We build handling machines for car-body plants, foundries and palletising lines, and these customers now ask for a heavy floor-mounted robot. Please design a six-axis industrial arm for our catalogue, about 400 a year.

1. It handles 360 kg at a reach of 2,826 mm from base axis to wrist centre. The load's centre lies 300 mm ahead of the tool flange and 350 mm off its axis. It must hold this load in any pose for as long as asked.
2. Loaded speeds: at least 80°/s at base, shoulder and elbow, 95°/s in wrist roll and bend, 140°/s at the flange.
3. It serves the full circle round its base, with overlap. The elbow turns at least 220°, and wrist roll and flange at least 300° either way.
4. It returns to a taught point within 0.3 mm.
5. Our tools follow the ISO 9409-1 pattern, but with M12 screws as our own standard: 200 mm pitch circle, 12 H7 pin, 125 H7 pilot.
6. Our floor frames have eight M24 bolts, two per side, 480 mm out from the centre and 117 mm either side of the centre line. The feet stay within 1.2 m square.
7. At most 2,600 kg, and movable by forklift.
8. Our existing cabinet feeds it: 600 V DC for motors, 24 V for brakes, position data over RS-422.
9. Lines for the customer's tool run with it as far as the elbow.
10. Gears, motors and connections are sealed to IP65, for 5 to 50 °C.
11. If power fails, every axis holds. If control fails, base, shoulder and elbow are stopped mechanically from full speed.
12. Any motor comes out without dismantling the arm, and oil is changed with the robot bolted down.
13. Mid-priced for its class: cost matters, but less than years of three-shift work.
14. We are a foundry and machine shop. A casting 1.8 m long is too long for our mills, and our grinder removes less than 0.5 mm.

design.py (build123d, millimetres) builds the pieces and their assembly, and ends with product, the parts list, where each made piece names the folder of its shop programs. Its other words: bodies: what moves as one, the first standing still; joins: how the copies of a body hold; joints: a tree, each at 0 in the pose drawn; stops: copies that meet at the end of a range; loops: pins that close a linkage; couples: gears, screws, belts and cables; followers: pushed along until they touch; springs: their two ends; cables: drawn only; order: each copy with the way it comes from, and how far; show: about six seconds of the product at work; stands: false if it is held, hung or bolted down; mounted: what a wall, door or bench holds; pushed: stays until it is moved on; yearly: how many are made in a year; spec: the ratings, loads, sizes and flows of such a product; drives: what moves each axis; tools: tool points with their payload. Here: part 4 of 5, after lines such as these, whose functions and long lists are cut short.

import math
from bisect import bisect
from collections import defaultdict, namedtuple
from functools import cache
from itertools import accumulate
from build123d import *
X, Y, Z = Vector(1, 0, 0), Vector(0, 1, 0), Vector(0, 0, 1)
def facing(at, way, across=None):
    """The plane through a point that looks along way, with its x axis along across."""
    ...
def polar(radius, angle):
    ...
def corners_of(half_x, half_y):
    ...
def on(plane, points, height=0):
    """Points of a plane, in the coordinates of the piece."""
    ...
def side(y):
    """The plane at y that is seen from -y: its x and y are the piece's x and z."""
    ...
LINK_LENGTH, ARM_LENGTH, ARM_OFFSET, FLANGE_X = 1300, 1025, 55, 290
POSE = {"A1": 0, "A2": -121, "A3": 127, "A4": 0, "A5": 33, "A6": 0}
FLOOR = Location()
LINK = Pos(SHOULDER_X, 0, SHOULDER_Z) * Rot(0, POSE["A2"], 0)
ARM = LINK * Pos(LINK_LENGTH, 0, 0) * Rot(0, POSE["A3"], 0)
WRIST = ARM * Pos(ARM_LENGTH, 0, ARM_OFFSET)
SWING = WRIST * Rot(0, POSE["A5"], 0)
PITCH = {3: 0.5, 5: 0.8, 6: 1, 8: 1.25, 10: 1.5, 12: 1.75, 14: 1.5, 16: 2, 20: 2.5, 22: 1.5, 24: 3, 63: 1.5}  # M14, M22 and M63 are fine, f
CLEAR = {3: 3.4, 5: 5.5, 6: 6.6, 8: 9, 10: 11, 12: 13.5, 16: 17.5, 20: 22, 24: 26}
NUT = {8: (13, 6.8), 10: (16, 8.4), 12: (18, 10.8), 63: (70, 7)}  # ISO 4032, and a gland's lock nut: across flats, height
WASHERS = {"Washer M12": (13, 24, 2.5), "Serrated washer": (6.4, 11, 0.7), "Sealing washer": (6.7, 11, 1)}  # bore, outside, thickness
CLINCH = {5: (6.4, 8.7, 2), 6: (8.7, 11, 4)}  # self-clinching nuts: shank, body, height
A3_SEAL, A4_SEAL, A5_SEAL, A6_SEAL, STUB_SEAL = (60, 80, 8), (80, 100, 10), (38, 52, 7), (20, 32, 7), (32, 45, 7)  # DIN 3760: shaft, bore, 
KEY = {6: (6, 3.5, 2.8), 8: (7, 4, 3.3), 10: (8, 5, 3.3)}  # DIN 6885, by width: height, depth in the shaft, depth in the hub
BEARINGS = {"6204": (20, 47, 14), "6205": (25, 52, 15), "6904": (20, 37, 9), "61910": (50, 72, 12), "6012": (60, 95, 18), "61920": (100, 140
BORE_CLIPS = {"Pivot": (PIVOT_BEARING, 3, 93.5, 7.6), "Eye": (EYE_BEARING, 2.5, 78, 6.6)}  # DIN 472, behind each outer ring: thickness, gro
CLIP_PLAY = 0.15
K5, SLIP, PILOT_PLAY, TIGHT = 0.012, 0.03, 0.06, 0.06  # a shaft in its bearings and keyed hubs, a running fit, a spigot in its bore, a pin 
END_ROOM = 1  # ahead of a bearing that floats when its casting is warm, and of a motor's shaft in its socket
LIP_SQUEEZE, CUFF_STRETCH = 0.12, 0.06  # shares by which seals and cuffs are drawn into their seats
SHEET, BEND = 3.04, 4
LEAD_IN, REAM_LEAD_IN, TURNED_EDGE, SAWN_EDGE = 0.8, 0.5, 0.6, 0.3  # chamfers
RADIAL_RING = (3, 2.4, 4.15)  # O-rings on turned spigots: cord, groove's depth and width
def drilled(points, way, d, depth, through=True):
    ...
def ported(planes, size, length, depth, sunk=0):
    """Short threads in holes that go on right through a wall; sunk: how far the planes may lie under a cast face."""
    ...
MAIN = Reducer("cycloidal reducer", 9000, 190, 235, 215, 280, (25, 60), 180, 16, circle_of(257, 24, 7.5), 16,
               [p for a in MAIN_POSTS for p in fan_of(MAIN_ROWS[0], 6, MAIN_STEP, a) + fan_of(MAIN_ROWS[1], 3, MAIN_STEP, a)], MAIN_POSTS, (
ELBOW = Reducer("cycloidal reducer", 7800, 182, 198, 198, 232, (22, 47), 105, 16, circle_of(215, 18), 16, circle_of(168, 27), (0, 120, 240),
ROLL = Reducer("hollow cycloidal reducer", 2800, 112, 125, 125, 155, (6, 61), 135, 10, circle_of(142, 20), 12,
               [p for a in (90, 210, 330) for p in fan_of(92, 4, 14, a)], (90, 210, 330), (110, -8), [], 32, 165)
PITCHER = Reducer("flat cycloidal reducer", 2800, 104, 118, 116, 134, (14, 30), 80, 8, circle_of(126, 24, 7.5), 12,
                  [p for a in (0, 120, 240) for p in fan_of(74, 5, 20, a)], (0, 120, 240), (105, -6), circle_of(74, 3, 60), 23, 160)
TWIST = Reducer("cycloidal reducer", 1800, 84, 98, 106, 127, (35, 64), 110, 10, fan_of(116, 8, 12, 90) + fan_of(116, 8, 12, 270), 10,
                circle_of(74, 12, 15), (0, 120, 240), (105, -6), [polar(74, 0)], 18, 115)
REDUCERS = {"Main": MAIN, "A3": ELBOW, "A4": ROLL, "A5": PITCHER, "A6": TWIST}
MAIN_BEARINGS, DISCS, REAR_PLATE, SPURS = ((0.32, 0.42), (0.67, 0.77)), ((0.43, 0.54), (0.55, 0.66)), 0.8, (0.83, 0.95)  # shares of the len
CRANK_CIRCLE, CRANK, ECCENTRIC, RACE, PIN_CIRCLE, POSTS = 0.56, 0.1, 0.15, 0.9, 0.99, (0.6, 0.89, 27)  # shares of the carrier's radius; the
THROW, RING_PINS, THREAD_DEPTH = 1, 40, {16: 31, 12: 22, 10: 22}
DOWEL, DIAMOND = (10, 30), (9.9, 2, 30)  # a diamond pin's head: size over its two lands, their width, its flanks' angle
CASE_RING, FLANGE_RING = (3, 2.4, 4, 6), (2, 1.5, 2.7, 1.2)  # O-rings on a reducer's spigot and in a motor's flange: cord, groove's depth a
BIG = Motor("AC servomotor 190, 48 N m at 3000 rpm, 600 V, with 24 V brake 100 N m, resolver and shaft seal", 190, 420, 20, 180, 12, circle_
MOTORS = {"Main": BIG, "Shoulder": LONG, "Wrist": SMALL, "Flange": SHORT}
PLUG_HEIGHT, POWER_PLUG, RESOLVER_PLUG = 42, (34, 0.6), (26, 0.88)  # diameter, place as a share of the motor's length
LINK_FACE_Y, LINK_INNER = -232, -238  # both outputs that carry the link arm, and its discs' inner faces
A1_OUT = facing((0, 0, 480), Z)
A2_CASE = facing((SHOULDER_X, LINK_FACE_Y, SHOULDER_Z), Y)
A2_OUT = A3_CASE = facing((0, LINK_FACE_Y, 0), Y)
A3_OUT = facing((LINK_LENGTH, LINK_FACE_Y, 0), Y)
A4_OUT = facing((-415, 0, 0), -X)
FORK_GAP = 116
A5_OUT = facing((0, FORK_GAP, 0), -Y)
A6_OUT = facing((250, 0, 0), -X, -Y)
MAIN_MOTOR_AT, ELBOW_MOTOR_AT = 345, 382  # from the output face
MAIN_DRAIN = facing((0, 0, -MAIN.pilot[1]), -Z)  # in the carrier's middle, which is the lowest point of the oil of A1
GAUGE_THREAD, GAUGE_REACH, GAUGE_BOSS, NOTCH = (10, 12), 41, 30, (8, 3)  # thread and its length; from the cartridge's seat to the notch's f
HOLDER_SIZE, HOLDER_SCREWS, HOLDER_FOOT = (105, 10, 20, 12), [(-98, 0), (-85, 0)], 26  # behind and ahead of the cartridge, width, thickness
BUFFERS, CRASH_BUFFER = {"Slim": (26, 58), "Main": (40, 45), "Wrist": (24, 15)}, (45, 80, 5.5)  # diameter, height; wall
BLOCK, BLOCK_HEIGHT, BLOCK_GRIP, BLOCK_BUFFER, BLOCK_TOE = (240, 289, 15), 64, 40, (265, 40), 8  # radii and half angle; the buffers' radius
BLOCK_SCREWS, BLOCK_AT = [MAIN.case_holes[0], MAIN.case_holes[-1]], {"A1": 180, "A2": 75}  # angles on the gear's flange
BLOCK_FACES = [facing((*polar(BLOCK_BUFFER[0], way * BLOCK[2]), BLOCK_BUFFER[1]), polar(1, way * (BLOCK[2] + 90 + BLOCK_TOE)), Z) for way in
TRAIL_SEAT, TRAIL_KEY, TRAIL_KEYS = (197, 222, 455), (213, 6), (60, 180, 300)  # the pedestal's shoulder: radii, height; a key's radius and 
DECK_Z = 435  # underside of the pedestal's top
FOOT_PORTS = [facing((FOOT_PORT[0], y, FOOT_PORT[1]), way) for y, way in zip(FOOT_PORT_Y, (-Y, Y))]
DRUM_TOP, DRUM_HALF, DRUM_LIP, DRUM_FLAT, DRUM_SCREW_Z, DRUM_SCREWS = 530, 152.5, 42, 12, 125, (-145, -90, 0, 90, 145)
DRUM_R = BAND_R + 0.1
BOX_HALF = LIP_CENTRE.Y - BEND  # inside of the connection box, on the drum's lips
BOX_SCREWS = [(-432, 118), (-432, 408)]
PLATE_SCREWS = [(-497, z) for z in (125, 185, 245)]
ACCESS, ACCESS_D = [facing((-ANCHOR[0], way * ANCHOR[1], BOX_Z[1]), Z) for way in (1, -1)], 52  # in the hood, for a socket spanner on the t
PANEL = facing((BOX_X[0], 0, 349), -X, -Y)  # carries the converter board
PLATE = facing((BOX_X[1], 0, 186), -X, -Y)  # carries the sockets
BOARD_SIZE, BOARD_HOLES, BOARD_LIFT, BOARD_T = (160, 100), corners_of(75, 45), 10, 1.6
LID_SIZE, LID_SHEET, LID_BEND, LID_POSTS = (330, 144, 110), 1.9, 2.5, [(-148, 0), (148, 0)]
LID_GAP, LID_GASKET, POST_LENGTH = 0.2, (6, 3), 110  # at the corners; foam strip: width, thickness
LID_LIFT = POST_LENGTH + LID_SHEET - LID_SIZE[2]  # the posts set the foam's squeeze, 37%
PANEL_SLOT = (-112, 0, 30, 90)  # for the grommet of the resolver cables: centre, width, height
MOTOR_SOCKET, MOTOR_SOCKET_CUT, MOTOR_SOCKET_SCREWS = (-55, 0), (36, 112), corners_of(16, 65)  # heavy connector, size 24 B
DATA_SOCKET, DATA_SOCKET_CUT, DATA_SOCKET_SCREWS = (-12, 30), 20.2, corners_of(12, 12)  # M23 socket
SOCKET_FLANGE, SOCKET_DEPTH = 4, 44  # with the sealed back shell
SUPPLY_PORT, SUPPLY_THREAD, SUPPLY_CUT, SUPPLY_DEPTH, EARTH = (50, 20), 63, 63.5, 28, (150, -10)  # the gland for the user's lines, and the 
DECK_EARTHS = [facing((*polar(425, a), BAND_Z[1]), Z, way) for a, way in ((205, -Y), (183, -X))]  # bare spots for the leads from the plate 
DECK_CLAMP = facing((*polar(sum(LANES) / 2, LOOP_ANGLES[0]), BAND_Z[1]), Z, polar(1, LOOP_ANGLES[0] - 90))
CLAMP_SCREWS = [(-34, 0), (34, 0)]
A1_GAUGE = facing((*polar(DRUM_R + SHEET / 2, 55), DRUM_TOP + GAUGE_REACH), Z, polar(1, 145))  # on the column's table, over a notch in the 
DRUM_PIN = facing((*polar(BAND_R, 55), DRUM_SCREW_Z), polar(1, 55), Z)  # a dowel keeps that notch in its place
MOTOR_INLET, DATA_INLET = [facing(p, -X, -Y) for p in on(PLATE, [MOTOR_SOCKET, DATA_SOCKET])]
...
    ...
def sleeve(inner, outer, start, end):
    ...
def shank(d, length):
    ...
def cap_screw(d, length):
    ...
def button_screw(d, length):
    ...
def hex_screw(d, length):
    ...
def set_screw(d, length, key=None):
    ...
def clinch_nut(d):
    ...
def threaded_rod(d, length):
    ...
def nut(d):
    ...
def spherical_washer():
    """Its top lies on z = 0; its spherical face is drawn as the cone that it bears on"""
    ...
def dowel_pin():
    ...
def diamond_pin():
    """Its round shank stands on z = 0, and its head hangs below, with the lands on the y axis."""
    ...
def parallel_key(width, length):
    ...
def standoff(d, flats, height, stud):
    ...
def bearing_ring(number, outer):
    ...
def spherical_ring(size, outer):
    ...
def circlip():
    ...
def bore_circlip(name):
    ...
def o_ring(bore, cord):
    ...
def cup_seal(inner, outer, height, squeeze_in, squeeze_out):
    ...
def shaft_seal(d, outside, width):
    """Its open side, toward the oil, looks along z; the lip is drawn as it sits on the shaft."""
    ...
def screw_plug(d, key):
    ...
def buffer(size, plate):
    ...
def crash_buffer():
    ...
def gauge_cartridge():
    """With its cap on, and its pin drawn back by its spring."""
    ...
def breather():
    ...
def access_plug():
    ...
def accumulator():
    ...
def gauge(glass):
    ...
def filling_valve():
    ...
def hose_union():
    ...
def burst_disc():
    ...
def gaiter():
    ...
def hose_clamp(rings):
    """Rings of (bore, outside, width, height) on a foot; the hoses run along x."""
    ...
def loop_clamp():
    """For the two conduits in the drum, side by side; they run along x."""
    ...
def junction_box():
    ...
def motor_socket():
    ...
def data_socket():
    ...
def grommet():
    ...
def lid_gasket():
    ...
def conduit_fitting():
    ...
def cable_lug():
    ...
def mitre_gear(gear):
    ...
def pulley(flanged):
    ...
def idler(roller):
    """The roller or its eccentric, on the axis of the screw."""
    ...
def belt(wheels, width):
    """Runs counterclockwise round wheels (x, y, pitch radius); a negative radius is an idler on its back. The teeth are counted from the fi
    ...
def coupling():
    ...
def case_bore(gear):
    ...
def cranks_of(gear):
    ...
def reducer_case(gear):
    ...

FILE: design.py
def reducer_carrier(gear):
    r, length, (pilot, high) = gear.carrier, gear.length, gear.pilot
    (a, b), (c, d) = [(start * length, end * length) for start, end in MAIN_BEARINGS]
    race, hollow = RACE * r - SLIP, gear.sun + 2 if gear in (ROLL, PITCHER) else 0
    face = [(hollow, -high), (pilot / 2 - SLIP - 1, -high), (pilot / 2 - SLIP, 1 - high), (pilot / 2 - SLIP, 0)] if high > 0 else [(hollow, -high), (pilot / 2, -high), (pilot / 2, LEAD_IN), (pilot / 2 + LEAD_IN, 0)]
    with BuildPart() as carrier:
        turned([*face, (r, 0), (r, a - 0.05), (race, a - 0.05), (race, b), (hollow, b)])
        turned([(gear.sun - 4, c), (race, c), (race, d + 0.05), (r, d + 0.05), (r, REAR_PLATE * length), (gear.sun - 4, REAR_PLATE * length)])
        for angle in gear.posts:
            slab(sector(POSTS[0] * r, POSTS[1] * r, angle - POSTS[2], angle + POSTS[2], 6), Plane.XY, b, c)
        for spot in cranks_of(gear):
            post(facing((*spot, 0), Z), 2 * CRANK * r, a, length, Mode.SUBTRACT)
        for spot in gear.output_holes:
            through = gear is ROLL
            post(facing((*spot, 0), Z), CLEAR[gear.output_screw] if through else gear.output_screw, 0, length if through else THREAD_DEPTH[gear.output_screw], Mode.SUBTRACT)
        for spot in gear.dowels:
            post(facing((*spot, 0), Z), DOWEL[0], 0, DOWEL[1] / 2 + 1, Mode.SUBTRACT)
        if gear is PITCHER:
            groove(Plane.XY, 2 * A5_PAD_R - 2, 2 * r + 2, -1, 2.5)
        if gear is MAIN:
            drill(ported([MAIN_DRAIN], 14, 10, b + high))
    return carrier.part


def reducer_bearing(gear):
    return sleeve(2 * RACE * gear.carrier, 2 * case_bore(gear), 0, (MAIN_BEARINGS[0][1] - MAIN_BEARINGS[0][0]) * gear.length)


def reducer_seal(gear):
    r, bore = gear.carrier, case_bore(gear)
    return revolved([(r + 1.5, 4), (bore, 4), (bore, 13), (bore - 1.5, 13), (bore - 1.5, 6), (r + 2.5, 6), (r + 2, 13), (r - LIP_SQUEEZE * (bore - r), 11)])


def reducer_ring(gear):
    return o_ring(2 * (gear.case - CASE_RING[1]), CASE_RING[0])


def reducer_disc(gear):
    r, play = gear.carrier, THROW + 0.5
    tips = (PIN_CIRCLE - 0.02) * r - THROW - 0.2
    with BuildPart() as part:
        with BuildSketch():
            Circle(tips)
            with PolarLocations(tips + 0.03 * r, RING_PINS - 1):
                Circle(0.055 * r, mode=Mode.SUBTRACT)
            Circle(gear.sun + play, mode=Mode.SUBTRACT)
            with Locations(cranks_of(gear)):
                Circle(ECCENTRIC * r, mode=Mode.SUBTRACT)
            for angle in gear.posts:
                add(sector(POSTS[0] * r - play, POSTS[1] * r + play, angle - POSTS[2] - 2, angle + POSTS[2] + 2, 6), mode=Mode.SUBTRACT)
        extrude(amount=(DISCS[0][1] - DISCS[0][0]) * gear.length)
    return part.part


def reducer_crank(gear):
    r, length = gear.carrier, gear.length
    with BuildPart() as crank:
        post(Plane.XY, 2 * CRANK * r - PILOT_PLAY, MAIN_BEARINGS[0][0] * length, SPURS[0] * length)
        for (start, end), way in zip(DISCS, (1, -1)):
            post(facing((way * THROW, 0, 0), Z), 2 * ECCENTRIC * r - PILOT_PLAY, start * length, end * length)
        post(Plane.XY, 2 * (CRANK_CIRCLE * r - gear.sun - 0.3), SPURS[0] * length, SPURS[1] * length)
    return crank.part


def reducer_input(gear):
    """The sun gear, with the shaft or socket by which it is driven."""
    length, sun, journal = gear.length, gear.sun, gear.sun - 4 - SLIP
    plate = (MAIN_BEARINGS[1][0] * length - 0.1, REAR_PLATE * length + 0.1)
    start = FORK_GAP - STUB_START - STUB.outside[0][1] if gear is PITCHER else DISCS[1][0] * length
    with BuildPart() as part:
        turned([(0, start), (sun, start), (sun, plate[0]), (journal, plate[0]), (journal, plate[1]), (sun, plate[1]), (sun, SPURS[1] * length), (0, SPURS[1] * length)])
        if gear is PITCHER:
            turned([(0, start), *stepped([(STUB_SHAFT.d, length)], -1, start), (0, length)], mode=Mode.SUBTRACT)
            hub_keyway(STUB_SHAFT.d, STUB_SHAFT.key, 0, length)
        elif gear is ROLL:
            floor = ARM_LENGTH + A4_OUT.origin.X - A4_TUBE.end
            turned([(0, SPURS[1] * length + 1), (A4_SEAL[0] / 2, SPURS[1] * length + 1), (A4_SEAL[0] / 2, floor + 30, -2.5), (0, floor + 30)])
            post(Plane.XY, 2 * sun, SPURS[1] * length, floor)
            post(Plane.XY, A4_TUBE.bore, 0, floor, Mode.SUBTRACT)
            post(Plane.XY, A5_SEAL[1], 0, start + A5_SEAL[2], Mode.SUBTRACT)
            post(Plane.XY, A4_TUBE.d, floor, floor + 30, Mode.SUBTRACT)
            hub_keyway(A4_TUBE.d, A4_TUBE.key, floor, floor + 30)
        elif gear is TWIST:
            mouth, floor = [A6_OUT.origin.X - x for x in SUN_SOCKET]
            post(Plane.XY, 2 * sun, SPURS[1] * length, mouth)
            post(Plane.XY, PINION_SHAFT.d, floor, mouth, Mode.SUBTRACT)
            hub_keyway(PINION_SHAFT.d, PINION_SHAFT.key, floor, mouth)
        else:
            flange = MAIN_MOTOR_AT if gear is MAIN else ELBOW_MOTOR_AT
            floor = flange - BIG.shaft[1] - END_ROOM
            post(Plane.XY, 36, SPURS[1] * length, floor)
            post(Plane.XY, 56, floor - 10, flange - 8)
            if gear is ELBOW:  # land for the shaft seal
                turned([(0, length), (A3_SEAL[0] / 2, length), (A3_SEAL[0] / 2, length + 17, -2.5), (0, length + 17)])
            post(Plane.XY, BIG.shaft[0], floor, flange, Mode.SUBTRACT)
            hub_keyway(BIG.shaft[0], 10, floor, flange)
    return part.part


# ---------------------------------------------------------------- The parts of a servomotor
def along_motor(motor, share):
    """A place given as a share of the length; added laminations move the rear half back."""
    return share * (motor.length - motor.longer) + motor.longer * (share > 0.5)


def motor_layout(motor):
    """Radius of the stator, and the places of front bearing, stator, rear bearing, brake and resolver."""
    return 0.42 * motor.square, [(along_motor(motor, a), along_motor(motor, b)) for a, b in ((0.02, 0.09), (0.14, 0.62), (0.66, 0.73), (0.76, 0.86), (0.88, 0.95))]


def motor_housing(motor):
    r, (front, stator, rear, brake, resolver) = motor_layout(motor)
    half, corner, seat, shaft = motor.square / 2, 0.36 * motor.square, motor.shaft[0], motor.shaft[0] / 2 + 3
    with BuildPart() as housing:
        extrude(oblong(motor.square, motor.square, 12), motor.flange)
        post(Plane.XY, motor.spigot - PILOT_PLAY, -3.5, 0)
        slab(outline([p for x, y in corners_of(1, 1) for p in ((x * half, y * (half - corner), 6), (x * (half - corner), y * half, 6))[::x * y]]), Plane.XY, motor.flange, rear[1])
        turned([(0, rear[1]), (half - 6, rear[1]), (half - 6, motor.length, 10), (0, motor.length)])
        for d, place in (POWER_PLUG, RESOLVER_PLUG):
            post(facing((0, 0, along_motor(motor, place)), X), d + 6, half - 10, half + 4)
        turned([(0, -4), (shaft, -4), (shaft, front[0]), (seat, front[0]), (seat, front[1] + 2), (r, front[1] + 2), (r, rear[0] - 2), (seat, rear[0] - 2), (seat, rear[1]), (shaft + 4, rear[1]),
                (shaft + 4, brake[0]), (r, brake[0]), (r, brake[1]), (r / 2, brake[1]), (r / 2, resolver[1] + 2), (0, resolver[1] + 2)], mode=Mode.SUBTRACT)
        if motor.o_ring:
            _, deep, wide, away = FLANGE_RING
            groove(Plane.XY, motor.spigot + 2 * away, motor.spigot + 2 * (away + wide), -1, deep)
        drill(drilled(on(Plane.XY, motor.holes), Z, CLEAR[motor.screw], motor.flange))
    return housing.part


def motor_rotor(motor):
    r, (front, stator, rear, brake, resolver) = motor_layout(motor)
    d, length = motor.shaft
    shaft = d / 2 + 1 - SLIP
    with BuildPart() as rotor:
        turned([*shank(d + K5, length), (shaft, 0), (shaft, front[1] + 0.05), (shaft + 4, front[1] + 0.05), (shaft + 4, stator[0]), (0.58 * r, stator[0]), (0.58 * r, stator[1]), (shaft + 4, stator[1]),
                (shaft + 4, rear[0] - 0.05), (shaft, rear[0] - 0.05), (shaft, brake[1]), (8, brake[1]), (8, resolver[1]), (0, resolver[1])])
        slab(key_outline(10, length - 18), key_plane(d, 10, -length / 2 - 5), 0, KEY[10][0])
    return rotor.part


def motor_ring(motor, part):
    r, (front, stator, rear, brake, resolver) = motor_layout(motor)
    bore = motor.shaft[0] + 2
    return sleeve(*{"bearing": (bore, 2 * motor.shaft[0], 0, front[1] - front[0]), "stator": (1.16 * r + 1.6, 2 * r, *stator), "brake": (bore + 0.6, 2 * r, *brake), "resolver": (17, r, resolver[0], resolver[1])}[part])


def motor_plug(d):
    return revolved([(0, 0), (d / 2, 0), (d / 2, 12), (d / 2 + 1.5, 12), (d / 2 + 1.5, 24), (d / 2 - 1, 24), (d / 2 - 1, PLUG_HEIGHT - 8), (d / 4, PLUG_HEIGHT), (0, PLUG_HEIGHT)])


# ---------------------------------------------------------------- List of pieces
ORANGE, BLACK, STEEL, BLACKENED = "#f26a21 paint", "#1b1b1d paint", "bright steel", "blackened steel"
IRON, LIGHT_ALLOY, PLATE_ALLOY, SHEET_STEEL, C45, TOUGH = "ductile iron", "aluminium A356", "aluminium 6061-T6", "mild steel S235", "steel C45", "alloy steel 42CrMo4"
MADE = {
    "Base": (IRON, ORANGE), "Column": (IRON, ORANGE), "Link arm": (IRON, ORANGE), "Arm": (LIGHT_ALLOY, ORANGE), "Wrist adapter": (LIGHT_ALLOY, ORANGE), "Wrist body": (LIGHT_ALLOY, ORANGE),
    "Belt cover": (LIGHT_ALLOY, ORANGE), "Swing housing": (LIGHT_ALLOY, ORANGE), "Drum": (SHEET_STEEL, BLACK), "Connection box": (SHEET_STEEL, ORANGE), "Connector plate": (SHEET_STEEL, BLACK),
    "Converter cover": (SHEET_STEEL, BLACK), "Guard": (SHEET_STEEL, BLACK), "Converter board": ("FR4", "green"), "Stop segment": (C45, BLACKENED), "Gauge strap": (PLATE_ALLOY, ORANGE),
    "Motor plate": (PLATE_ALLOY, ORANGE), "Motor spacer": (PLATE_ALLOY, ORANGE), "Rear head": (C45, BLACK), "Front head": (IRON, BLACK), "Manifold": (C45, BLACK), "Rod eye": (TOUGH, BLACKENED),
    "Barrel": ("structural steel S355", BLACK), "Piston": (IRON, STEEL), "Piston rod": (TOUGH, "chrome"), "Pivot pin": (TOUGH, STEEL), "Pivot cap": (C45, BLACK), "Crank pin": (TOUGH, BLACKENED),
    "Cartridge": (PLATE_ALLOY, "aluminium"), "Journal": (C45, STEEL), "Bearing holder": (C45, STEEL), "Centring ring": (C45, STEEL), "Tool flange": (TOUGH, STEEL),
    "A4 tube": (C45, STEEL), "A5 tube": (C45, STEEL), "A6 shaft": (C45, STEEL), "Stub shaft": (TOUGH, STEEL), "Pinion shaft": (TOUGH, STEEL), "A4 pulley": (C45, STEEL), "A5 pulley": (C45, STEEL),
    "Stop block": (C45, BLACKENED), "Trailing ring": ("wear steel 450 HB", BLACKENED), "Pinion holder": (C45, STEEL), "Pivot sleeve": (C45, BLACKENED), "Lock spacer": (C45, BLACKENED),
    "A4 gauge holder": (PLATE_ALLOY, ORANGE), "A6 gauge holder": (PLATE_ALLOY, ORANGE)}
PIECES = {name: {"folder": name.lower().replace(" ", "_"), "material": material, "finish": finish} for name, (material, finish) in MADE.items()}
PIECES["Rear head"]["threads"] = [{"male": False, "d": 12, "pitch": PITCH[12], "from": [REAR_HEAD_X, y, z], "to": [TIE_ROD_X[0] - 2, y, z]} for y, z in TIE_RODS]
SHAPES = {name: (globals()["make_" + piece["folder"]],) for name, piece in PIECES.items()}
DENSITY = {"steel": 7.85, "spring steel": 7.85, "aluminium": 2.7, "copper": 8.2, "brass": 8.5, "rubber NBR": 1.2, "rubber FKM": 1.85, "rubber": 1.2, "polyurethane rubber": 1.2, "foam": 0.15, "PA6": 1.14, "glass": 2.5}


def bought(name, title, shape, material=None, finish=None, **more):
    """Lists a bought piece; shape is its function with that function's arguments."""
    PIECES[name] = {"bought": title, **({"material": material} if material else {}), **({"finish": finish} if finish else {}), **more}
    SHAPES[name] = shape
    return name


def thread(male, d, start, end):
    return {"male": male, "d": d, "pitch": PITCH[d], "from": list(start), "to": list(end)}


def set_screw_thread(outside, bore, z):
    return [thread(False, SET_SCREW[0], (0, outside / 2, z), (0, bore / 2, z))]


for size, gear in REDUCERS.items():
    outputs = [thread(False, gear.output_screw, (*p, 0), (*p, THREAD_DEPTH[gear.output_screw])) for p in gear.output_holes if gear is not ROLL]
    outputs += [thread(False, 14, MAIN_DRAIN.origin, MAIN_DRAIN.offset(-12).origin)] * (gear is MAIN)
    title = f"{gear.kind} {2 * gear.flange}, {gear.rated} N m, {gear.ratio} to 1, with output seal and O-ring"
    bought(f"{size} reducer case", title, (reducer_case, gear), "steel", ORANGE)
    bought(f"{size} reducer carrier", title, (reducer_carrier, gear), "steel", BLACKENED, threads=outputs)
    for part, shape in (("seal", reducer_seal), ("O-ring", reducer_ring)):
        bought(f"{size} reducer {part}", title, (shape, gear), "rubber FKM", "black rubber")
    for part, shape in (("bearing", reducer_bearing), ("disc", reducer_disc), ("crank", reducer_crank), ("input", reducer_input)):
        bought(f"{size} reducer {part}", title, (shape, gear), "steel", STEEL)
for size, motor in MOTORS.items():
    bought(f"{size} motor housing", motor.name, (motor_housing, motor), "aluminium", BLACK)
    bought(f"{size} motor rotor", motor.name, (motor_rotor, motor), "steel", STEEL)
    if motor.o_ring:
        bought(f"{size} motor O-ring", motor.name, (o_ring, motor.spigot + 2 * FLANGE_RING[3], FLANGE_RING[0]), "rubber FKM", "black rubber")
    for part in ("stator", "bearing", "brake", "resolver"):
        bought(f"{size} motor {part}", motor.name, (motor_ring, motor, part), *(("copper", "copper") if part == "stator" else ("steel", STEEL)))
    for part, (d, _) in (("power plug", POWER_PLUG), ("resolver plug", RESOLVER_PLUG)):
        bought(f"{size} motor {part}", motor.name, (motor_plug, d), "aluminium", "nickel")
for number in BEARINGS:
    catalogue = number == "6204"  # open, in oil; the others are sealed on both sides
    seals = "2RZ" if number == "61910" else "2RS"  # gap seals, for 6,000 rpm when A4 and A5 run against each other
    title = f"BEARING {number}" if catalogue else "deep groove ball bearing {} {} C3, {} x {} x {}".format(number, seals, *BEARINGS[number])
    for ring in ("inner", "outer"):
        bought(f"Bearing {number} {ring} ring", title, (bearing_ring, number, ring == "outer"), None if catalogue else "steel", STEEL)
for name, (size, thickness, floor, _) in BORE_CLIPS.items():
    bought(f"{name} circlip", f"bore circlip DIN 472 {size[1]} x {thickness}, groove {floor} x {thickness + CLIP_PLAY}", (bore_circlip, name), "spring steel", BLACKENED)
    for ring in ("inner", "outer"):
        bought(f"{name} bearing {ring} ring", "spherical plain bearing ISO 12240-1, {} x {} x {}, PTFE-lined, sealed".format(*size), (spherical_ring, size, ring == "outer"), "steel", STEEL)
for name, gear in (("A5 mitre pinion", A5_PINION), ("A5 mitre gear", A5_BEVEL), ("A6 mitre pinion", A6_PINION), ("A6 mitre gear", A6_BEVEL)):
    bore = gear.bore[-1][0]
    bought(name, f"mitre gear module {BEVEL_MODULE}, {gear.teeth} teeth, case-hardened and ground, bore {bore} with keyway", (mitre_gear, gear), "steel", STEEL, threads=set_screw_thread(gear.hub[0][0], bore, gear.set_screw_z))
for size, (d, height) in BUFFERS.items():
    title = f"rubber stop buffer {d} x {height} with stud M8 x 12"
    bought(f"{size} buffer plate", title, (buffer, size, True), "steel", BLACKENED, threads=[thread(True, 8, (0, 0, 0), (0, 0, -12))])
    bought(f"{size} buffer", title, (buffer, size, False), "rubber", "black rubber")
PORT_THREAD = [thread(True, 14, (0, 0, 0), (0, 0, -12))]
GAUGE = "back-entry pressure gauge 63, 0 to 315 bar, M14x1.5 with a moulded seal"
IDLER = f"eccentric belt tensioner, roller {IDLER_D} x 32 on sealed ball bearings, throw {IDLER_THROW}, for an M10 screw"
for name, flanged in (("Pulley", True), ("Plain pulley", False)):  # the belt slides on over the plain one
    bought(name, f"timing pulley HTD 8M, {PULLEY_TEETH} teeth, {BELT_WIDTH} mm belt, bore 25, {'with' if flanged else 'no'} flanges", (pulley, flanged), "steel", BLACKENED,
           threads=set_screw_thread(2 * PULLEY_PITCH_R - 8, STUB_SHAFT.d, BELT_Y))
bought("Idler eccentric", IDLER, (idler, False), "steel", BLACKENED)
bought("Idler roller", IDLER, (idler, True), "steel", STEEL)
bought("Belt", "timing belt round-tooth 8 mm, 30 wide, endless, 824 long, 103 teeth", (belt, [(CROSS_X, 0, PULLEY_PITCH_R), (0, 0, PULLEY_PITCH_R), (*IDLER_AT, -IDLER_D / 2 - BELT_BACK)], BELT_WIDTH),
       "rubber", "black rubber", flexible=True)
bought("Motor belt", "timing belt round-tooth 8 mm, 20 wide, endless, 640 long, 80 teeth", (belt, [(0, 0, REAR_PITCH_R), (0, GEAR_CENTRES, REAR_PITCH_R)], REAR_BELT), "rubber", "black rubber", flexible=True)
bought("Motor pulley", f"timing pulley HTD 8M, {REAR_TEETH} teeth, {REAR_BELT} mm belt, bore {MOTOR_PULLEY.bore} with keyway, one flange", (sheave_piece, MOTOR_PULLEY), "steel", BLACKENED,
       threads=set_screw_thread(MOTOR_PULLEY.set_screw_d, MOTOR_PULLEY.bore, MOTOR_PULLEY.set_screw_z))
bought("Slide screw", "ISO4017 M10x40 8.8", (hex_screw, 10, 40), finish="zinc steel")
bought("Slide nut", "ISO4032 M10", (nut, 10), finish="zinc steel")
for name, title, material in (("Washer M12", "ISO7089 M12", None), ("Serrated washer", "serrated lock washer DIN6798 A 6.4, which cuts through paint", "spring steel"), ("Sealing washer", "bonded seal M6, 6.7 x 11 x 1", "steel")):
    bought(name, title, (sleeve, *WASHERS[name][:2], 0, WASHERS[name][2]), material, "zinc steel")
bought("Crash buffer", "crash buffer {} x {}, a steel tube that folds at 200 kN and takes 10.5 kJ, with stud M8 x 12".format(*CRASH_BUFFER), (crash_buffer,), "steel", BLACKENED, threads=[thread(True, 8, (0, 0, 0), (0, 0, -12))])
bought("Gauge cartridge", "mastering gauge cartridge M10, with a sprung pin and a cap", (gauge_cartridge,), "steel", BLACKENED, threads=[thread(True, GAUGE_THREAD[0], (0, 0, 0), (0, 0, -GAUGE_THREAD[1]))])
bought("Coupling", "rigid keyed shaft coupling, bores 32 and 20", (coupling,), "steel", BLACKENED, threads=set_screw_thread(COUPLING[0], A6_SHAFT.d, A6_SHAFT.keys[0][0] - COUPLING[1]))
for name, size in (("Set screw", SET_SCREW), ("Keeper screw", KEEPER), ("Blanking screw", (8, 10))):
    bought(name, "ISO4026 M{}x{}".format(*size), (set_screw, *size), finish=BLACKENED)
for d in CLINCH:
    bought(f"Clinch nut M{d}", f"CLINCH M{d}", (clinch_nut, d), finish="zinc steel")
for axis, size in (("A3", A3_SEAL), ("A4", A4_SEAL), ("A5", A5_SEAL), ("A6", A6_SEAL), ("Stub", STUB_SEAL)):
    bought(f"{axis} shaft seal", "rotary shaft seal {} x {} x {}, type A, fkm".format(*size), (shaft_seal, *size), "rubber FKM", "black rubber")
bought("Dowel", "ISO2338 {}x{}".format(*DOWEL), (dowel_pin,))
bought("Diamond pin", "hardened diamond locating pin {} m6 x {}, head {} over lands of {}".format(*DOWEL, *DIAMOND[:2]), (diamond_pin,), "steel", STEEL)
bought("Tie rod", f"ROD M12x{TIE_ROD_X[1] - TIE_ROD_X[0]} 10.9", (threaded_rod, 12, TIE_ROD_X[1] - TIE_ROD_X[0]), finish=BLACK)
bought("Tie rod nut", "ISO4032 M12", (nut, 12), finish=BLACKENED)  # class 10
bought("Earth nut", "ISO4032 M8", (nut, 8), finish="zinc steel")
bought("Eye stud", f"ROD M24x{STUD_LENGTH} 10.9", (threaded_rod, 24, STUD_LENGTH))
bought("Circlip", "shaft circlip DIN 471 100 x 3, groove 96.5 x 3.15", (circlip,), "spring steel", BLACKENED)
bought("Rod seal", "hydraulic rod seal 50 x 60 x 7, polyurethane u-cup for a closed groove, 400 bar", (cup_seal, ROD_D, ROD_GROOVE[0], 7, LIP_SQUEEZE / 2, LIP_SQUEEZE / 2), "polyurethane rubber", "black rubber")
bought("Piston seal", "hydraulic piston seal 65 x 80 x 10, polyurethane u-cup for a closed groove, 400 bar", (cup_seal, PISTON_GROOVE[0], BORE_D, 10, 0, LIP_SQUEEZE), "polyurethane rubber", "black rubber")
for name, size in (("Barrel", O_RING), ("Piston", SEAT_RING), ("Port", PORT_RING), ("Collar", COLLAR_RING), ("Centring", CENTRING_O_RING),
                   ("Cartridge", (math.floor(CARTRIDGE_GROOVE[0]), RADIAL_RING[0])), ("Journal", (math.floor(JOURNAL_RING_GROOVE[0]), RADIAL_RING[0]))):
    bought(f"{name} O-ring", "ORING {}x{}".format(*size), (o_ring, *size[:2]))
bought("Breather", "sintered bronze breather M5", (breather,), "brass", "brass", threads=[thread(True, 5, (0, 0, 0), (0, 0, -5))])
bought("Accumulator", "bladder accumulator 4 l, 330 bar, nitrogen at 160 bar, neck M22x1.5 with a moulded seal", (accumulator,), "steel", BLACK, threads=[thread(True, 22, (0, 0, 0), (0, 0, -FLASK_STUD))])
bought("Gauge", GAUGE, (gauge, False), "aluminium", BLACK, threads=PORT_THREAD)
bought("Gauge dial", GAUGE, (gauge, True), "glass", "white plastic")
bought("Filling valve", "hydraulic test and filling coupling M14x1.5 with a moulded seal, 630 bar, with cap", (filling_valve,), "steel", "zinc steel", threads=PORT_THREAD)
bought("Burst disc", "burst disc 300 bar in a holder M14x1.5 with a moulded seal and a splash sleeve", (burst_disc,), "brass", "brass", threads=PORT_THREAD)
bought("Gaiter", "bellows for a 50 rod, cuff 64, 70 to 380 long, vented, with cuff clips", (gaiter,), "rubber NBR", "black rubber", flexible=True)
for d, socket_size in ((22, 10), (14, 7)):  # they seal in the thread, and need no seat on the cast skin; drawn without their taper
    bought(f"Oil plug M{d}", f"taper screw plug DIN906 M{d}x1.5, steel, hexagon socket {socket_size}", (set_screw, d, 10, socket_size), "steel", ORANGE, threads=[thread(True, d, (0, 0, 0), (0, 0, -10))])
bought("Drain union", "hose union for an oil hose of 8 x 14, with a taper stud M14x1.5", (hose_union,), "steel", "zinc steel", threads=[thread(True, 14, (0, 0, 0), (0, 0, -10))])
bought("Port plug", "screw plug M14x1.5 with a moulded seal, 400 bar", (screw_plug, 14, 6), "steel", "zinc steel", threads=PORT_THREAD)
bought("Twin hose clamp", f"twin conduit clamp {BLACK_HOSE} and {BLUE_HOSE}, split, on a foot", (hose_clamp, ((BLACK_HOSE, 78, 32, CLAMP_RINGS[0]), (BLUE_HOSE, 116, 36, CLAMP_RINGS[1]))), "PA6", "black plastic")
bought("Hose holder", f"conduit end holder {BLUE_HOSE} with strain relief, split, on a foot", (hose_clamp, ((BLUE_HOSE, 140, 52, HOLDER_RING),)), "PA6", "black plastic")
bought("Spherical washer", "spherical washer DIN 6319 C for M16, case-hardened", (spherical_washer,), "steel", ORANGE)
bought("Loop clamp", f"twin conduit clamp {BLACK_HOSE} and {BLACK_HOSE}, split, on a foot", (loop_clamp,), "PA6", "black plastic")
bought("Junction box", "junction box IP65 with terminals 600 V 63 A, conduit inlet, four glands M25 and four M16", (junction_box,), "PA6", "black plastic")
bought("Motor socket", "heavy connector 24 B, bulkhead housing with insert and sealed back shell, IP65, 690 V 80 A", (motor_socket,), "aluminium", "grey paint")
bought("Data socket", "M23 flange socket with sealed back shell, IP65, 17 poles, 60 V 7 A", (data_socket,), "brass", "nickel")
bought("Grommet", "split cable entry grommet 30 x 90, for seven cables of 7", (grommet,), "rubber", "black rubber")
bought("Access plug", f"rubber blanking plug for a hole of {ACCESS_D}", (access_plug,), "rubber", "black rubber")
bought("Cover gasket", "self-adhesive closed-cell EPDM foam strip {} x {}".format(*LID_GASKET), (lid_gasket,), "foam", "black rubber")
bought("Conduit fitting", "cable gland M63x1.5 with a blanking insert", (conduit_fitting,), "PA6", "black plastic", threads=[thread(True, SUPPLY_THREAD, (0, 0, 0), (0, 0, -14))])
bought("Conduit nut", "gland lock nut M63x1.5", (nut, SUPPLY_THREAD), "PA6", "black plastic", threads=[thread(False, SUPPLY_THREAD, (0, 0, 0), (0, 0, NUT[SUPPLY_THREAD][1]))])
bought("Earth lug", "crimp ring terminal M8, 16 mm2", (cable_lug,), "copper", "tin")

for name, d, flats, height, stud in (("Board standoff", 3, 5.5, BOARD_LIFT, 6), ("Cover post", 6, 10, POST_LENGTH, 8)):
    bought(name, f"brass spacer bolt M{d}, {height:.0f} long, stud {stud}", (standoff, d, flats, height, stud), "brass", "brass",
           threads=[thread(True, d, (0, 0, 0), (0, 0, -stud)), thread(False, d, (0, 0, height), (0, 0, height - 2 * d))])

# ---------------------------------------------------------------- Places, bodies and order of assembly
PLACES, BODIES, JOINS = defaultdict(list), defaultdict(list), []
NAMED = {}  # the copies that joints, couples and drives refer to


def fit(name, body, *places):
    """Places copies of a piece on a body, and gives their names."""
    copies = [f"{name}-{len(PLACES[name]) + k + 1}" for k in range(len(places))]
    PLACES[name] += places
    BODIES[body] += copies
    return copies


def up(place):
    return Plane(place).z_dir


def put(copies, way, travel):
    return {"put": copies, "from": [round(v, 5) for v in way], "travel": travel}


def group(name, steps, way, travel):
    return [{"group": name, "steps": steps}, put(["@" + name], way, travel)]


def lay(name, body, place, travel, way=None):
    """One copy, which comes in against its own z axis unless a way is given."""
    return put(fit(name, body, place), way or up(place), travel)


def spots(frame, plane, points, height=0):
    return [frame * plane.location * Pos(x, y, height) for x, y in points]


def screws(d, length, body, places, finish=BLACKENED, button=False):
    """Every thread is set with medium thread-locker, which also seals those that run into a gear's room."""
    name = f"{'Button screw' if button else 'Screw'} M{d}x{length}" + " painted" * (finish == ORANGE)
    bought(name, f"ISO7380 M{d}x{length}" if button else f"ISO4762 M{d}x{length} 12.9", (button_screw if button else cap_screw, d, length), finish=finish)
    return put(fit(name, body, *places), up(places[0]), length + 2)


def join(how, one, *others):
    JOINS.extend([one, other, how] for other in others)


def last(name):
    return f"{name}-{len(PLACES[name])}"


FLIP = Rot(180, 0, 0)


def reducer(size, axis, place, case, carrier, driver, turn=0):
    """The parts of a reducer, on the bodies of its case, its carrier and its input."""
    gear, name = REDUCERS[size], f"{size} reducer "
    copies = [*fit(name + "case", case, place), *fit(name + "seal", case, place), *fit(name + "O-ring", case, place * Pos(0, 0, gear.flange_z[1] + CASE_RING[3])),
              *fit(name + "bearing", case, *[place * Pos(0, 0, a * gear.length) for a, _ in MAIN_BEARINGS]),
              *fit(name + "carrier", carrier, place), *fit(name + "disc", carrier, *[place * Pos(way * THROW, 0, a * gear.length) for (a, _), way in zip(DISCS, (1, -1))]),
              *fit(name + "crank", carrier, *[place * Pos(*p) for p in cranks_of(gear)]), *fit(name + "input", driver, place * Rot(0, 0, turn))]
    NAMED[axis + " stage"] = [copies[-1], copies[-2]]
    return copies


def case_screws(gear, length, body, place, finish=BLACKENED):
    return screws(gear.case_screw, length, body, [place * Pos(x, y, gear.flange_z[0]) * FLIP for x, y in gear.case_holes], finish)


def stopped_case_screws(axis, place):
    """The case screws of A1 or A2, two of which hold the stop block."""
    seat, spot = place * Pos(0, 0, MAIN.flange_z[0]) * Rot(0, 0, BLOCK_AT[axis]) * FLIP, lambda p: Vector(p).rotate(Axis.Z, BLOCK_AT[axis])
    free = [p for p in MAIN.case_holes if all((Vector(p) - spot(q)).length > 1 for q in BLOCK_SCREWS)]
    block = [{"put": fit("Stop block", "column", seat)}, *[lay("Crash buffer", "column", seat * face.location, 13) for face in BLOCK_FACES]]
    NAMED[axis + " buffers"] = [step["put"][0] for step in block[1:]]
    return [case_screws(MAIN._replace(case_holes=free), 60, "column", place), *group(f"{axis} stop", block, up(seat), 40), screws(16, 100, "column", spots(seat, Plane.XY, BLOCK_SCREWS, BLOCK_GRIP))]


def plugs(d, body, frame, ports):
    return [lay(f"Oil plug M{d}", body, frame * port.location, 40) for port in ports]


def washered(washer, d, length, body, places, *more):
    return [put(fit(washer, body, *places), up(places[0]), 5), screws(d, length, body, [place * Pos(0, 0, WASHERS[washer][2]) for place in places], *more)]


def earthed(body, place):
    return [lay("Earth lug", body, place, 10), screws(8, 16, body, [place * Pos(0, 0, 2)], "zinc steel", True)]


def mastering(body, seat):
    return lay("Gauge cartridge", body, seat, GAUGE_REACH)


def held_gauge(axis, body, seat, length):
    return [lay(f"{axis} gauge holder", body, seat, 20), screws(6, length, body, spots(seat, Plane.XY, HOLDER_SCREWS)), mastering(body, seat)]


def sealed(name, body, place, seat, way):
    """A shaft seal, pressed into the copy seat."""
    step = lay(f"{name} shaft seal", body, place, 45, way)
    join("press", step["put"][0], seat)
    return step


def clinched(name, nuts):
    """The steps that press self-clinching nuts into a sheet; nuts: their seats, by size."""
    steps = [{"put": fit(name, "base", FLOOR)}, *[lay(f"Clinch nut M{d}", "base", seat.location, 3) for d, seats in nuts.items() for seat in seats]]
    join("press", last(name), *[step["put"][0] for step in steps[1:]])
    return steps


def output_screws(gear, holes, grip, length, body, place, finish=BLACKENED):
    return screws(gear.output_screw, length, body, [place * Pos(x, y, -grip) * FLIP for x, y in holes], finish)


def dowel(body, place, way, seat):
    step = lay("Dowel", body, place * Pos(0, 0, -DOWEL[1] / 2), DOWEL[1], way)
    join("press", last("Dowel"), seat)
    return step


def diamond(body, place, spot, seat, head_first=False):
    """A diamond pin, relieved along the radius of a face. Its shank is pressed into what lies above that face, or into the piece below if it goes through that head first."""
    place, way = place * Pos(spot) * Rot(0, 0, math.degrees(math.atan2(spot[1], spot[0]))), -up(place)
    step = lay("Diamond pin", body, place * FLIP if head_first else place, DOWEL[1], way)
    join("press", last("Diamond pin"), seat)
    return step


def standing_diamonds(body, place, points, seat):
    """Diamond pins that are pressed into the casting under a gear's output face; the gear's carrier slides onto their heads."""
    return [diamond(body, place * FLIP, (x, -y), seat) for x, y in points]


def motor_parts(size, axis, place, body, rotor, sockets=0):
    """sockets: the angle of the motor's plugs."""
    motor, name, housing = MOTORS[size], f"{size} motor ", place * Rot(0, 0, sockets)
    _, (front, _, rear, _, _) = motor_layout(motor)
    copies = [copy for part in ("housing", "stator", "brake", "resolver") for copy in fit(name + part, body, housing)]
    copies += fit(name + "bearing", body, housing * Pos(0, 0, front[0]), housing * Pos(0, 0, rear[0])) + fit(name + "rotor", rotor, place)
    NAMED[axis + " motor"] = [copies[1], copies[-1]]
    if motor.o_ring:
        copies += fit(name + "O-ring", body, place * Pos(0, 0, FLANGE_RING[1] - FLANGE_RING[0] / 2))
    for part, (_, share) in (("power plug", POWER_PLUG), ("resolver plug", RESOLVER_PLUG)):
        NAMED[f"{axis} {part}"] = housing * facing((motor.square / 2 + 4, 0, along_motor(motor, share)), X, Z).location
        copies += fit(name + part, body, NAMED[f"{axis} {part}"])
    return copies


def servomotor(size, axis, place, body, rotor, screw_length, sockets=0):
    motor = MOTORS[size]
    return [put(motor_parts(size, axis, place, body, rotor, sockets), up(place), motor.shaft[1] + 5), screws(motor.screw, screw_length, body, spots(place, Plane.XY, motor.holes, motor.flange))]


def bearing(number, place, inner, outer, way):
    """inner and outer: the body and the copy that each ring sits in."""
    rings = [*fit(f"Bearing {number} inner ring", inner[0], place), *fit(f"Bearing {number} outer ring", outer[0], place)]
    for ring, (_, seat) in zip(rings, (inner, outer)):
        if seat:
            join("press", ring, seat)
    return put(rings, way, 70)


def key(shaft, index, body, axis):
    """axis: the place in which the shaft's lengths are measured along z."""
    (middle, length), width = shaft.keys[index], shaft.key
    name = bought(f"Key {width}x{length}", f"parallel key DIN6885 A {width} x {KEY[width][0]} x {length}, steel C45", (parallel_key, width, length), "steel", STEEL)
    return lay(name, body, axis * key_plane(shaft.d, width, middle).location, KEY[width][1] + 1)


def locked(name, body, place, way, travel, bore, screw_z, past=None):
    """A keyed hub and its set screw; past: the way by which the screw must get past the teeth."""
    seat = place * facing((0, bore / 2 + SET_SCREW[1], screw_z), Y).location
    steps = [lay(name, body, place, travel, way), lay("Set screw", body, seat, 36)]
    return [steps[0], {"put": steps[1]["put"], "path": [list(70 * up(seat)), list(100 * past)]}] if past else steps


def stub_unit(housing, gear, body, on_body, axis):
    """A stub shaft on two bearings in its housing, with its mitre gear; axis looks outward from the gears' apex."""
    out, width = up(axis), BEARINGS["6205"][2]
    ring_z = BEVEL_BACK + sum((CARTRIDGE_GROOVE if housing == "Cartridge" else JOURNAL_RING_GROOVE)[1:]) / 2
    steps = [{"put": fit(housing, on_body, axis * Pos(0, 0, BEVEL_BACK))}, lay(f"{housing} O-ring", on_body, axis * Pos(0, 0, ring_z), 65, -out),
             sealed("Stub", on_body, axis * Pos(0, 0, STUB_SEAL_AT + STUB_SEAL[2]) * FLIP, last(housing), out), lay("Stub shaft", body, axis * Pos(0, 0, STUB_START), 120)]
    for z, way in ((STUB_COLLAR[0] - width, -out), (STUB_COLLAR[1], out)):
        steps.append(bearing("6205", axis * Pos(0, 0, z), (body, last("Stub shaft")), (on_body, last(housing)), way))
    return [*steps, key(STUB_SHAFT, 0, body, axis), *locked(gear, body, axis, -out, 45, STUB_SHAFT.d, (A5_BEVEL if gear == "A5 mitre gear" else A6_BEVEL).set_screw_z)]


def belt_drive(axis, way):
    """Pulleys, belt and idler of one cheek, and its cover."""
    steps, frames = [], [WRIST * facing((x, 0, 0), way * Y).location for x in (CROSS_X, 0)]
    for name, body, frame in zip(("Pulley", "Plain pulley"), (f"{axis} cross shaft", f"{axis} output pulley"), frames):
        steps += [key(STUB_SHAFT, 1, body, frame), *locked(name, body, frame, up(frame), 45, STUB_SHAFT.d, BELT_Y)]
        NAMED[body] = last(name)
    pad = WRIST * IDLER_PADS[way < 0].location
    steps += [{"put": fit("Belt", "wrist", WRIST * side(way * BELT_Y).location), "in_place": "wound"},  # hooked over one pulley and slid onto the other
              put(fit("Idler eccentric", "wrist", pad) + fit("Idler roller", "wrist", pad), up(pad), 50), screws(10, 50, "wrist", [pad * Pos(0, 0, IDLER_SEAT_Y - POCKET_Y)])]
    cover = WRIST * (FLIP if way < 0 else FLOOR)
    return [*steps, lay("Belt cover", "wrist", cover, 40, up(frames[0])), screws(8, 30, "wrist", spots(cover, facing((0, COVER_SEAT_Y, 0), Y), COVER_SCREWS), ORANGE)]


def strap(body, frame, plane):
    return [lay("Gauge strap", body, frame * plane.location, 20), screws(6, 16, body, spots(frame, plane, STRAP_SCREWS, STRAP_SIZE[2] - STRAP_RINGS[0].depth))]


def buffers(size, body, frame, faces):
    return [put(fit(f"{size} buffer plate", body, place) + fit(f"{size} buffer", body, place), up(place), 13) for place in [frame * face.location for face in faces]]


def footed(name, body, frame, plane, holes=CLAMP_SCREWS, path=((0, 0, 300),)):
    place = frame * plane.location
    return [{"put": fit(name, body, place), "path": [list((place * Pos(move)).position - place.position) for move in path]}, screws(8, 20, body, spots(frame, plane, holes, CLAMP_FOOT[2]))]


def base_steps():
    steps = [{"put": fit("Base", "base", FLOOR)}, *standing_diamonds("base", A1_OUT.location, MAIN.dowels[:1], "Base-1"),
             lay("Trailing ring", "trailing ring", Pos(0, 0, TRAIL_SEAT[2]), 30), *group("drum", clinched("Drum", {6: DRUM_NUTS}), Z, 60),
             dowel("base", DRUM_PIN.offset(SHEET - DOWEL[1] / 2 + 1).location, DRUM_PIN.z_dir, "Base-1"), *footed("Loop clamp", "base", FLOOR, DECK_CLAMP, path=((0, 0, 20), (0, -6, 20), (0, -6, 400))),
             *[step for spot in DECK_EARTHS for step in earthed("base", spot.location)]]
    steps += [screws(8, 16, "base", [facing((*polar(DRUM_R + SHEET, a), DRUM_SCREW_Z), polar(1, a), Z).location], "zinc steel", True) for a in DRUM_SCREWS]
    sides = lambda points: [step for way in (1, -1) for step in washered("Serrated washer", 6, 12, "base", [facing(p, way * Y).location for p in on(side(way * (BOX_HALF + SHEET)), points)], "zinc steel", True)]
    port = spots(FLOOR, PLATE, [SUPPLY_PORT])[0]
    plate = [*clinched("Connector plate", {6: PLATE_NUTS, 5: SOCKET_NUTS}), lay("Conduit fitting", "base", port * Pos(0, 0, -SHEET) * FLIP, 16), lay("Conduit nut", "base", port, 13),
             *earthed("base", spots(FLOOR, PLATE, [EARTH])[0]), lay("Earth lug", "base", spots(FLOOR, PLATE, [EARTH], -SHEET)[0] * FLIP, 14),
             lay("Earth nut", "base", spots(FLOOR, PLATE, [EARTH], -SHEET - 2 - NUT[8][1])[0], 14, X)]
    steps += [*group("box", clinched("Connection box", {6: POST_NUTS}), -X, 40), *sides(BOX_SCREWS), *group("connector plate", plate, -X, 40), *sides(PLATE_SCREWS)]
    for name, inlet, holes, size in (("Motor socket", MOTOR_INLET, MOTOR_SOCKET_SCREWS, (5, 10)), ("Data socket", DATA_INLET, DATA_SOCKET_SCREWS, (3, 8))):
        steps += [lay(name, "base", inlet.location, SOCKET_DEPTH + 2), screws(*size, "base", spots(FLOOR, inlet, holes, SOCKET_FLANGE))]
    join("press", "Connection box-1", "Grommet-1", "Access plug-1", "Access plug-2")
    join("glue", "Cover gasket-1", "Connection box-1")
    return steps + [
        put(fit("Access plug", "base", *[hole.location for hole in ACCESS]), Z, 10), lay("Grommet", "base", spots(FLOOR, PANEL, [PANEL_SLOT[:2]])[0], 12), lay("Cover gasket", "base", PANEL.location, 5),
        put(fit("Board standoff", "base", *spots(FLOOR, PANEL, BOARD_HOLES)), -X, 8), lay("Converter board", "base", PANEL.offset(BOARD_LIFT).location, 10),
        screws(3, 6, "base", spots(FLOOR, PANEL, BOARD_HOLES, BOARD_LIFT + BOARD_T)), put(fit("Cover post", "base", *spots(FLOOR, PANEL, LID_POSTS)), -X, 10),
        lay("Converter cover", "base", PANEL.offset(LID_LIFT).location, LID_SIZE[2] + 2), *washered("Sealing washer", 6, 12, "base", spots(FLOOR, PANEL, LID_POSTS, POST_LENGTH + LID_SHEET), "zinc steel", True)]


def column_steps():
    a1, a2 = A1_OUT.location, A2_CASE.location
    unit = [{"put": fit("Column", "column", FLOOR)}, put(reducer("Main", "A1", a1, "column", "base", "A1 rotor"), -Z, 300), *stopped_case_screws("A1", a1),
            lay("Drain union", "base", a1 * MAIN_DRAIN.location, 12), *footed("Loop clamp", "column", FLOOR, TABLE_CLAMP)]
    second = reducer("Main", "A2", a2, "column", "link arm", "A2 rotor")
    for part in ("carrier", "disc", "crank"):  # the carrier is turned with the link arm
        count = {"carrier": 1, "disc": 2, "crank": 3}[part]
        PLACES["Main reducer " + part][count:] = [LINK * A2_OUT.location * a2.inverse() * p for p in PLACES["Main reducer " + part][count:]]
    return [*group("column", unit, Z, 80), output_screws(MAIN, MAIN.output_holes, A1_OUT.origin.Z - DECK_Z, 70, "base", a1),
            lay("Drain union", "base", FOOT_PORTS[0].location, 12), *plugs(14, "base", FLOOR, FOOT_PORTS[1:]), *plugs(14, "column", FLOOR, [DOME_DRAIN.offset(-2)]), put(second, -Y, 300), *stopped_case_screws("A2", a2),
            *servomotor("Main", "A1", A1_MOTOR.location, "column", "A1 rotor", 40, 90), *servomotor("Shoulder", "A2", A2_MOTOR.location, "column", "A2 rotor", 40, 180),
            *plugs(22, "column", FLOOR, [facing(FILLER, Z), *[port.offset(-1) for port in A2_PORTS]]), *footed("Twin hose clamp", "column", FLOOR, COLUMN_CLAMP),
            *footed("Hose holder", "column", FLOOR, TABLE_PAD), mastering("column", A1_GAUGE.location), mastering("column", A2_GAUGE.location),
            lay("Lock spacer", "column", A2_LOCK.location, 30), screws(*LOCK_SCREW, "column", [A2_LOCK.location * Pos(0, 0, LOCK_SPACER.outside[-1][1])])]


def seated_screws(gear, holes, seat_y, length, place):
    """Screws that hold the link arm on a gear's output, each on its spherical washer."""
    grip = LINK_FACE_Y - seat_y
    return [put(fit("Spherical washer", "link arm", *[place * Pos(*p, -grip) * FLIP for p in holes]), -Y, 10), output_screws(gear, holes, grip, length, "link arm", place, ORANGE)]


def link_steps():
    a2 = LINK * A2_OUT.location
    pinned = [{"put": fit("Link arm", "link arm", LINK)}, *standing_diamonds("link arm", a2, MAIN.dowels, "Link arm-1"), *standing_diamonds("link arm", LINK * A3_OUT.location, ELBOW.dowels, "Link arm-1")]
    return [*plugs(14, "link arm", a2, [MAIN_DRAIN]), *group("link arm", pinned, -Y, 30),
            *earthed("link arm", LINK * LINK_EARTH.location), *seated_screws(MAIN, A2_SHORT, SHORT_SEAT_Y, 120, a2), *seated_screws(MAIN, A2_LONG, LONG_SEAT_Y, 240, a2),
            *group("stop", [{"put": fit("Stop segment", "link arm", LINK)}, *buffers("Slim", "link arm", LINK, [SEGMENT_FACE])], -Y, 40),
            screws(10, 30, "link arm", spots(LINK, side(STOP_FLOOR_Y - SEGMENT_T + SEGMENT_RINGS[0].depth), SEGMENT_SCREWS))]


def arm_steps():
    a3, out = ARM * A3_CASE.location, LINK * A3_OUT.location
    unit = reducer("A3", "A3", a3, "arm", "link arm", "A3 rotor")
    for part in ("carrier", "disc", "crank"):
        PLACES["A3 reducer " + part][:] = [out * a3.inverse() * p for p in PLACES["A3 reducer " + part]]
    steps = [{"put": fit("Arm", "arm", ARM)}, lay("A3 shaft seal", "arm", ARM * A3_FLOOR.offset(-A3_SEAL[2] - 1).location, 80), put(unit, -Y, 340),
             case_screws(ELBOW, 55, "arm", a3, ORANGE), *buffers("Main", "arm", ARM, BUFFER_FACES), *plugs(14, "arm", ARM, A3_PORTS), mastering("arm", ARM * A3_GAUGE.location)]
    adapter = [{"put": fit("Wrist adapter", "arm", ARM * ARM_FRONT.location)}, lay("A4 shaft seal", "arm", ARM * ARM_FRONT.offset(ADAPTER_FLANGE - A4_SEAL[2] - 0.5).location, 35, -up(A4_AXIS))]
    join("press", "A3 shaft seal-1", "Arm-1")
    join("press", "A4 shaft seal-1", "Wrist adapter-1")
    return [*group("arm", steps, Y, 60), *seated_screws(ELBOW, ELBOW.output_holes, HEAD_SEAT_Y, 110, out),
            *servomotor("Main", "A3", ARM * A3_MOTOR.location, "arm", "A3 rotor", 40, -90), *group("adapter", adapter, up(A4_AXIS), 20),
            screws(12, 50, "arm", spots(ARM, ARM_FRONT, ADAPTER_SCREWS, ADAPTER_FLANGE)), *plugs(14, "arm", ARM * ARM_FRONT.location, ADAPTER_PORTS)]


A4_AXIS = ARM * facing((0, 0, ARM_OFFSET), X).location


def swing_steps():
    a5, a6, front = SWING * A5_OUT.location, SWING * A6_OUT.location, Plane(SWING).x_dir
    mesh = (POSE["A5"] + 180 / A6_BEVEL.teeth) % (360 / A6_BEVEL.teeth) - 180 / A6_BEVEL.teeth  # brings the second pair of mitre gears into mesh
    unit = reducer("A5", "A5", a5, "swing", "wrist", "A5 output pulley", POSE["A5"])
    for part in ("carrier", "disc", "crank"):
        PLACES["A5 reducer " + part][:] = [WRIST * SWING.inverse() * p for p in PLACES["A5 reducer " + part]]
    twist, flange = reducer("A6", "A6", a6, "swing", "flange", "A6 input", mesh), SWING * FLANGE_SEAT.location
    holder = SWING * facing((0, 0, 0), X, -Y).location
    apex = holder * Rot(0, 0, -mesh)
    pinion = [{"put": fit("Pinion holder", "swing", holder * Pos(0, 0, PINION_AT))}, lay("Pinion shaft", "A6 input", apex * Pos(0, 0, PINION_SHAFT.start), 120),
              *[bearing("6204", apex * Pos(0, 0, x), ("A6 input", "Pinion shaft-1"), ("swing", "Pinion holder-1"), way) for x, way in ((PINION_AT, -front), (PINION_COLLAR[1], front))],
              key(PINION_SHAFT, 0, "A6 input", apex), *locked("A6 mitre pinion", "A6 input", apex, -front, 35, PINION_SHAFT.d, A6_PINION.set_screw_z), key(PINION_SHAFT, 1, "A6 input", apex)]
    return [{"put": fit("Swing housing", "swing", SWING)}, *group("A6 pinion", pinion, front, 180), screws(6, 16, "swing", spots(holder, Plane.XY, PINION_SCREWS, PINION_WALL + PINION_FLANGE[1] - PINION_HOLDER_RINGS[0].depth)),
            put(unit, Y, 90), case_screws(PITCHER, 30, "swing", a5), put(twist, front, 60), case_screws(TWIST, 50, "swing", a6, ORANGE), diamond("flange", a6, TWIST.dowels[0], "A6 reducer carrier-1"),
            lay("Tool flange", "flange", flange, 25), screws(10, 45, "flange", spots(flange, FLANGE_TOP, TWIST.output_holes, -FLANGE_SINK)), *strap("swing", SWING, SWING_STRAP), *plugs(14, "swing", SWING, SWING_PORTS)]


def shaft_steps():
    """The drive shafts of A5 and A6, one inside the other, with their mitre pinions. A thin sleeve covers each rear keyway while a seal slides over it."""
    ahead, apex = up(A4_AXIS), WRIST * facing((CROSS_X, 0, 0), -X).location
    steps = [{"put": fit("A5 tube", "A5 shaft", A4_AXIS * Pos(0, 0, A5_TUBE.start))}, key(A5_TUBE, 1, "A5 shaft", A4_AXIS), *locked("A5 mitre pinion", "A5 shaft", apex, ahead, 40, A5_TUBE.d, A5_PINION.set_screw_z)]
    steps += [bearing("61910", apex * Pos(0, 0, A5_PINION.hub[1][1]), ("A5 shaft", "A5 mitre pinion-1"), ("wrist", "Bearing holder-1"), -ahead) | {"travel": 830},
              lay("Bearing holder", "wrist", WRIST * facing((HOLDER_X, 0, 0), X).location, 830, -ahead), sealed("A6", "A5 shaft", apex * Pos(0, 0, A5_PINION.bore[2][1] - 1) * FLIP, "A5 mitre pinion-1", ahead)]
    inner = [{"put": fit("A6 shaft", "A6 rotor", A4_AXIS * Pos(0, 0, A6_SHAFT.start))}, bearing("6904", apex * Pos(0, 0, A5_PINION.bore[0][1]), ("A6 rotor", "A6 shaft-1"), ("A5 shaft", "A5 mitre pinion-1"), ahead),
             key(A6_SHAFT, 1, "A6 rotor", A4_AXIS), *locked("A6 mitre pinion", "A6 rotor", apex, ahead, 35, A6_SHAFT.d, A6_PINION.set_screw_z)]
    return steps + group("A6 shaft", inner, ahead, 910)

def wrist_steps():
    ahead, a4, right, left = up(A4_AXIS), WRIST * A4_OUT.location, WRIST * facing((0, 0, 0), Y).location, WRIST * facing((0, 0, 0), -Y).location
    steps = [{"put": fit("Wrist body", "wrist", WRIST)}, *strap("wrist", WRIST, WRIST_STRAP), *buffers("Wrist", "wrist", WRIST, A5_STOPS), *group("swing", swing_steps(), ahead, 300)]
    ring = right * Pos(0, 0, FORK_GAP + PITCHER.pilot[1])
    centring = [{"put": fit("Centring ring", "wrist", ring)}, lay("Centring O-ring", "wrist", ring * Pos(0, 0, CENTRING_O_RING[2] / 2), 5, -Y),
                sealed("Stub", "wrist", right * Pos(0, 0, STUB_SEAL_AT + STUB_SEAL[2]) * FLIP, "Centring ring-1", Y)]
    pocket = WRIST * A5_OUT.location * Pos(0, 0, FORK_GAP - POCKET_Y)
    steps += [*group("centring ring", centring, Y, 70), *washered("Washer M12", 12, 50, "wrist", [pocket * Pos(p) * FLIP for p in PITCHER.output_holes]),
              *[diamond("wrist", WRIST * A5_OUT.location, p, "Wrist body-1", True) | {"travel": 75} for p in PITCHER.dowels], mastering("wrist", WRIST * A5_GAUGE.location),
              *held_gauge("A6", "swing", SWING * A6_GAUGE.location, 55), *plugs(14, "wrist", WRIST, WRIST_PORTS)]
    join("press", "Centring ring-1", "Wrist body-1")
    steps += group("A5 input shaft", [{"put": fit("Stub shaft", "A5 output pulley", right * Pos(0, 0, STUB_START))}, key(STUB_SHAFT, 0, "A5 output pulley", right)], Y, 140)
    steps.append(bearing("6205", right * Pos(0, 0, STUB_COLLAR[1]), ("A5 output pulley", last("Stub shaft")), ("wrist", "Centring ring-1"), Y))
    journal = SWING * facing((0, 0, 0), -Y).location
    steps += group("journal", stub_unit("Journal", "A6 mitre gear", "A6 output pulley", "swing", left), -Y, 160)
    PLACES["Journal"][0] = journal * Pos(0, 0, BEVEL_BACK)
    steps += [screws(8, 25, "swing", spots(journal, Plane.XY, JOURNAL_SCREWS, SWING_HALF)), bearing("61920", left * Pos(0, 0, POCKET_Y - BEARINGS["61920"][2]), ("swing", "Journal-1"), ("wrist", "Wrist body-1"), -Y),
              lay("Circlip", "swing", journal * Pos(0, 0, BEVEL_BACK + JOURNAL_GROOVE[1]), 55)]
    join("snap", "Circlip-1", "Journal-1")
    for axis, way in (("A5", 1), ("A6", -1)):
        cross = WRIST * facing((CROSS_X, 0, 0), way * Y).location
        steps += [*group(f"{axis} cartridge", stub_unit("Cartridge", f"{axis} mitre gear", f"{axis} cross shaft", "wrist", cross), way * Y, 160),
                  screws(8, 25, "wrist", spots(cross, Plane.XY, CARTRIDGE_SCREWS, BEVEL_BACK + CARTRIDGE.outside[-1][1])), *belt_drive(axis, way)]
    # The gear's case screws go in before the wrist's flare covers them, and are tightened on the arm as A4 is turned to bring each into the open.
    unit = [{"put": reducer("A4", "A4", a4, "arm", "wrist", "A4 shaft")}, sealed("A5", "A4 shaft", A4_AXIS * Pos(0, 0, A5_SEAL_X - A5_SEAL[2]), "A4 reducer input-1", ahead) | {"travel": 90}, case_screws(ROLL, 75, "arm", a4, ORANGE)]
    return steps + [*group("drive shafts", shaft_steps(), -ahead, 140), lay("Collar O-ring", "wrist", WRIST * WRIST_REAR.offset(-COLLAR_RING[3] / 2).location, 10), *group("A4 gear", unit, -ahead, 800),
                    screws(12, 130, "wrist", spots(a4, Plane.XY, ROLL.output_holes, REAR_PLATE * ROLL.length)),
                    *group("A4 tube", [{"put": fit("A4 tube", "A4 shaft", A4_AXIS * Pos(0, 0, A4_TUBE.start))}, key(A4_TUBE, 1, "A4 shaft", A4_AXIS)], -ahead, 680)]
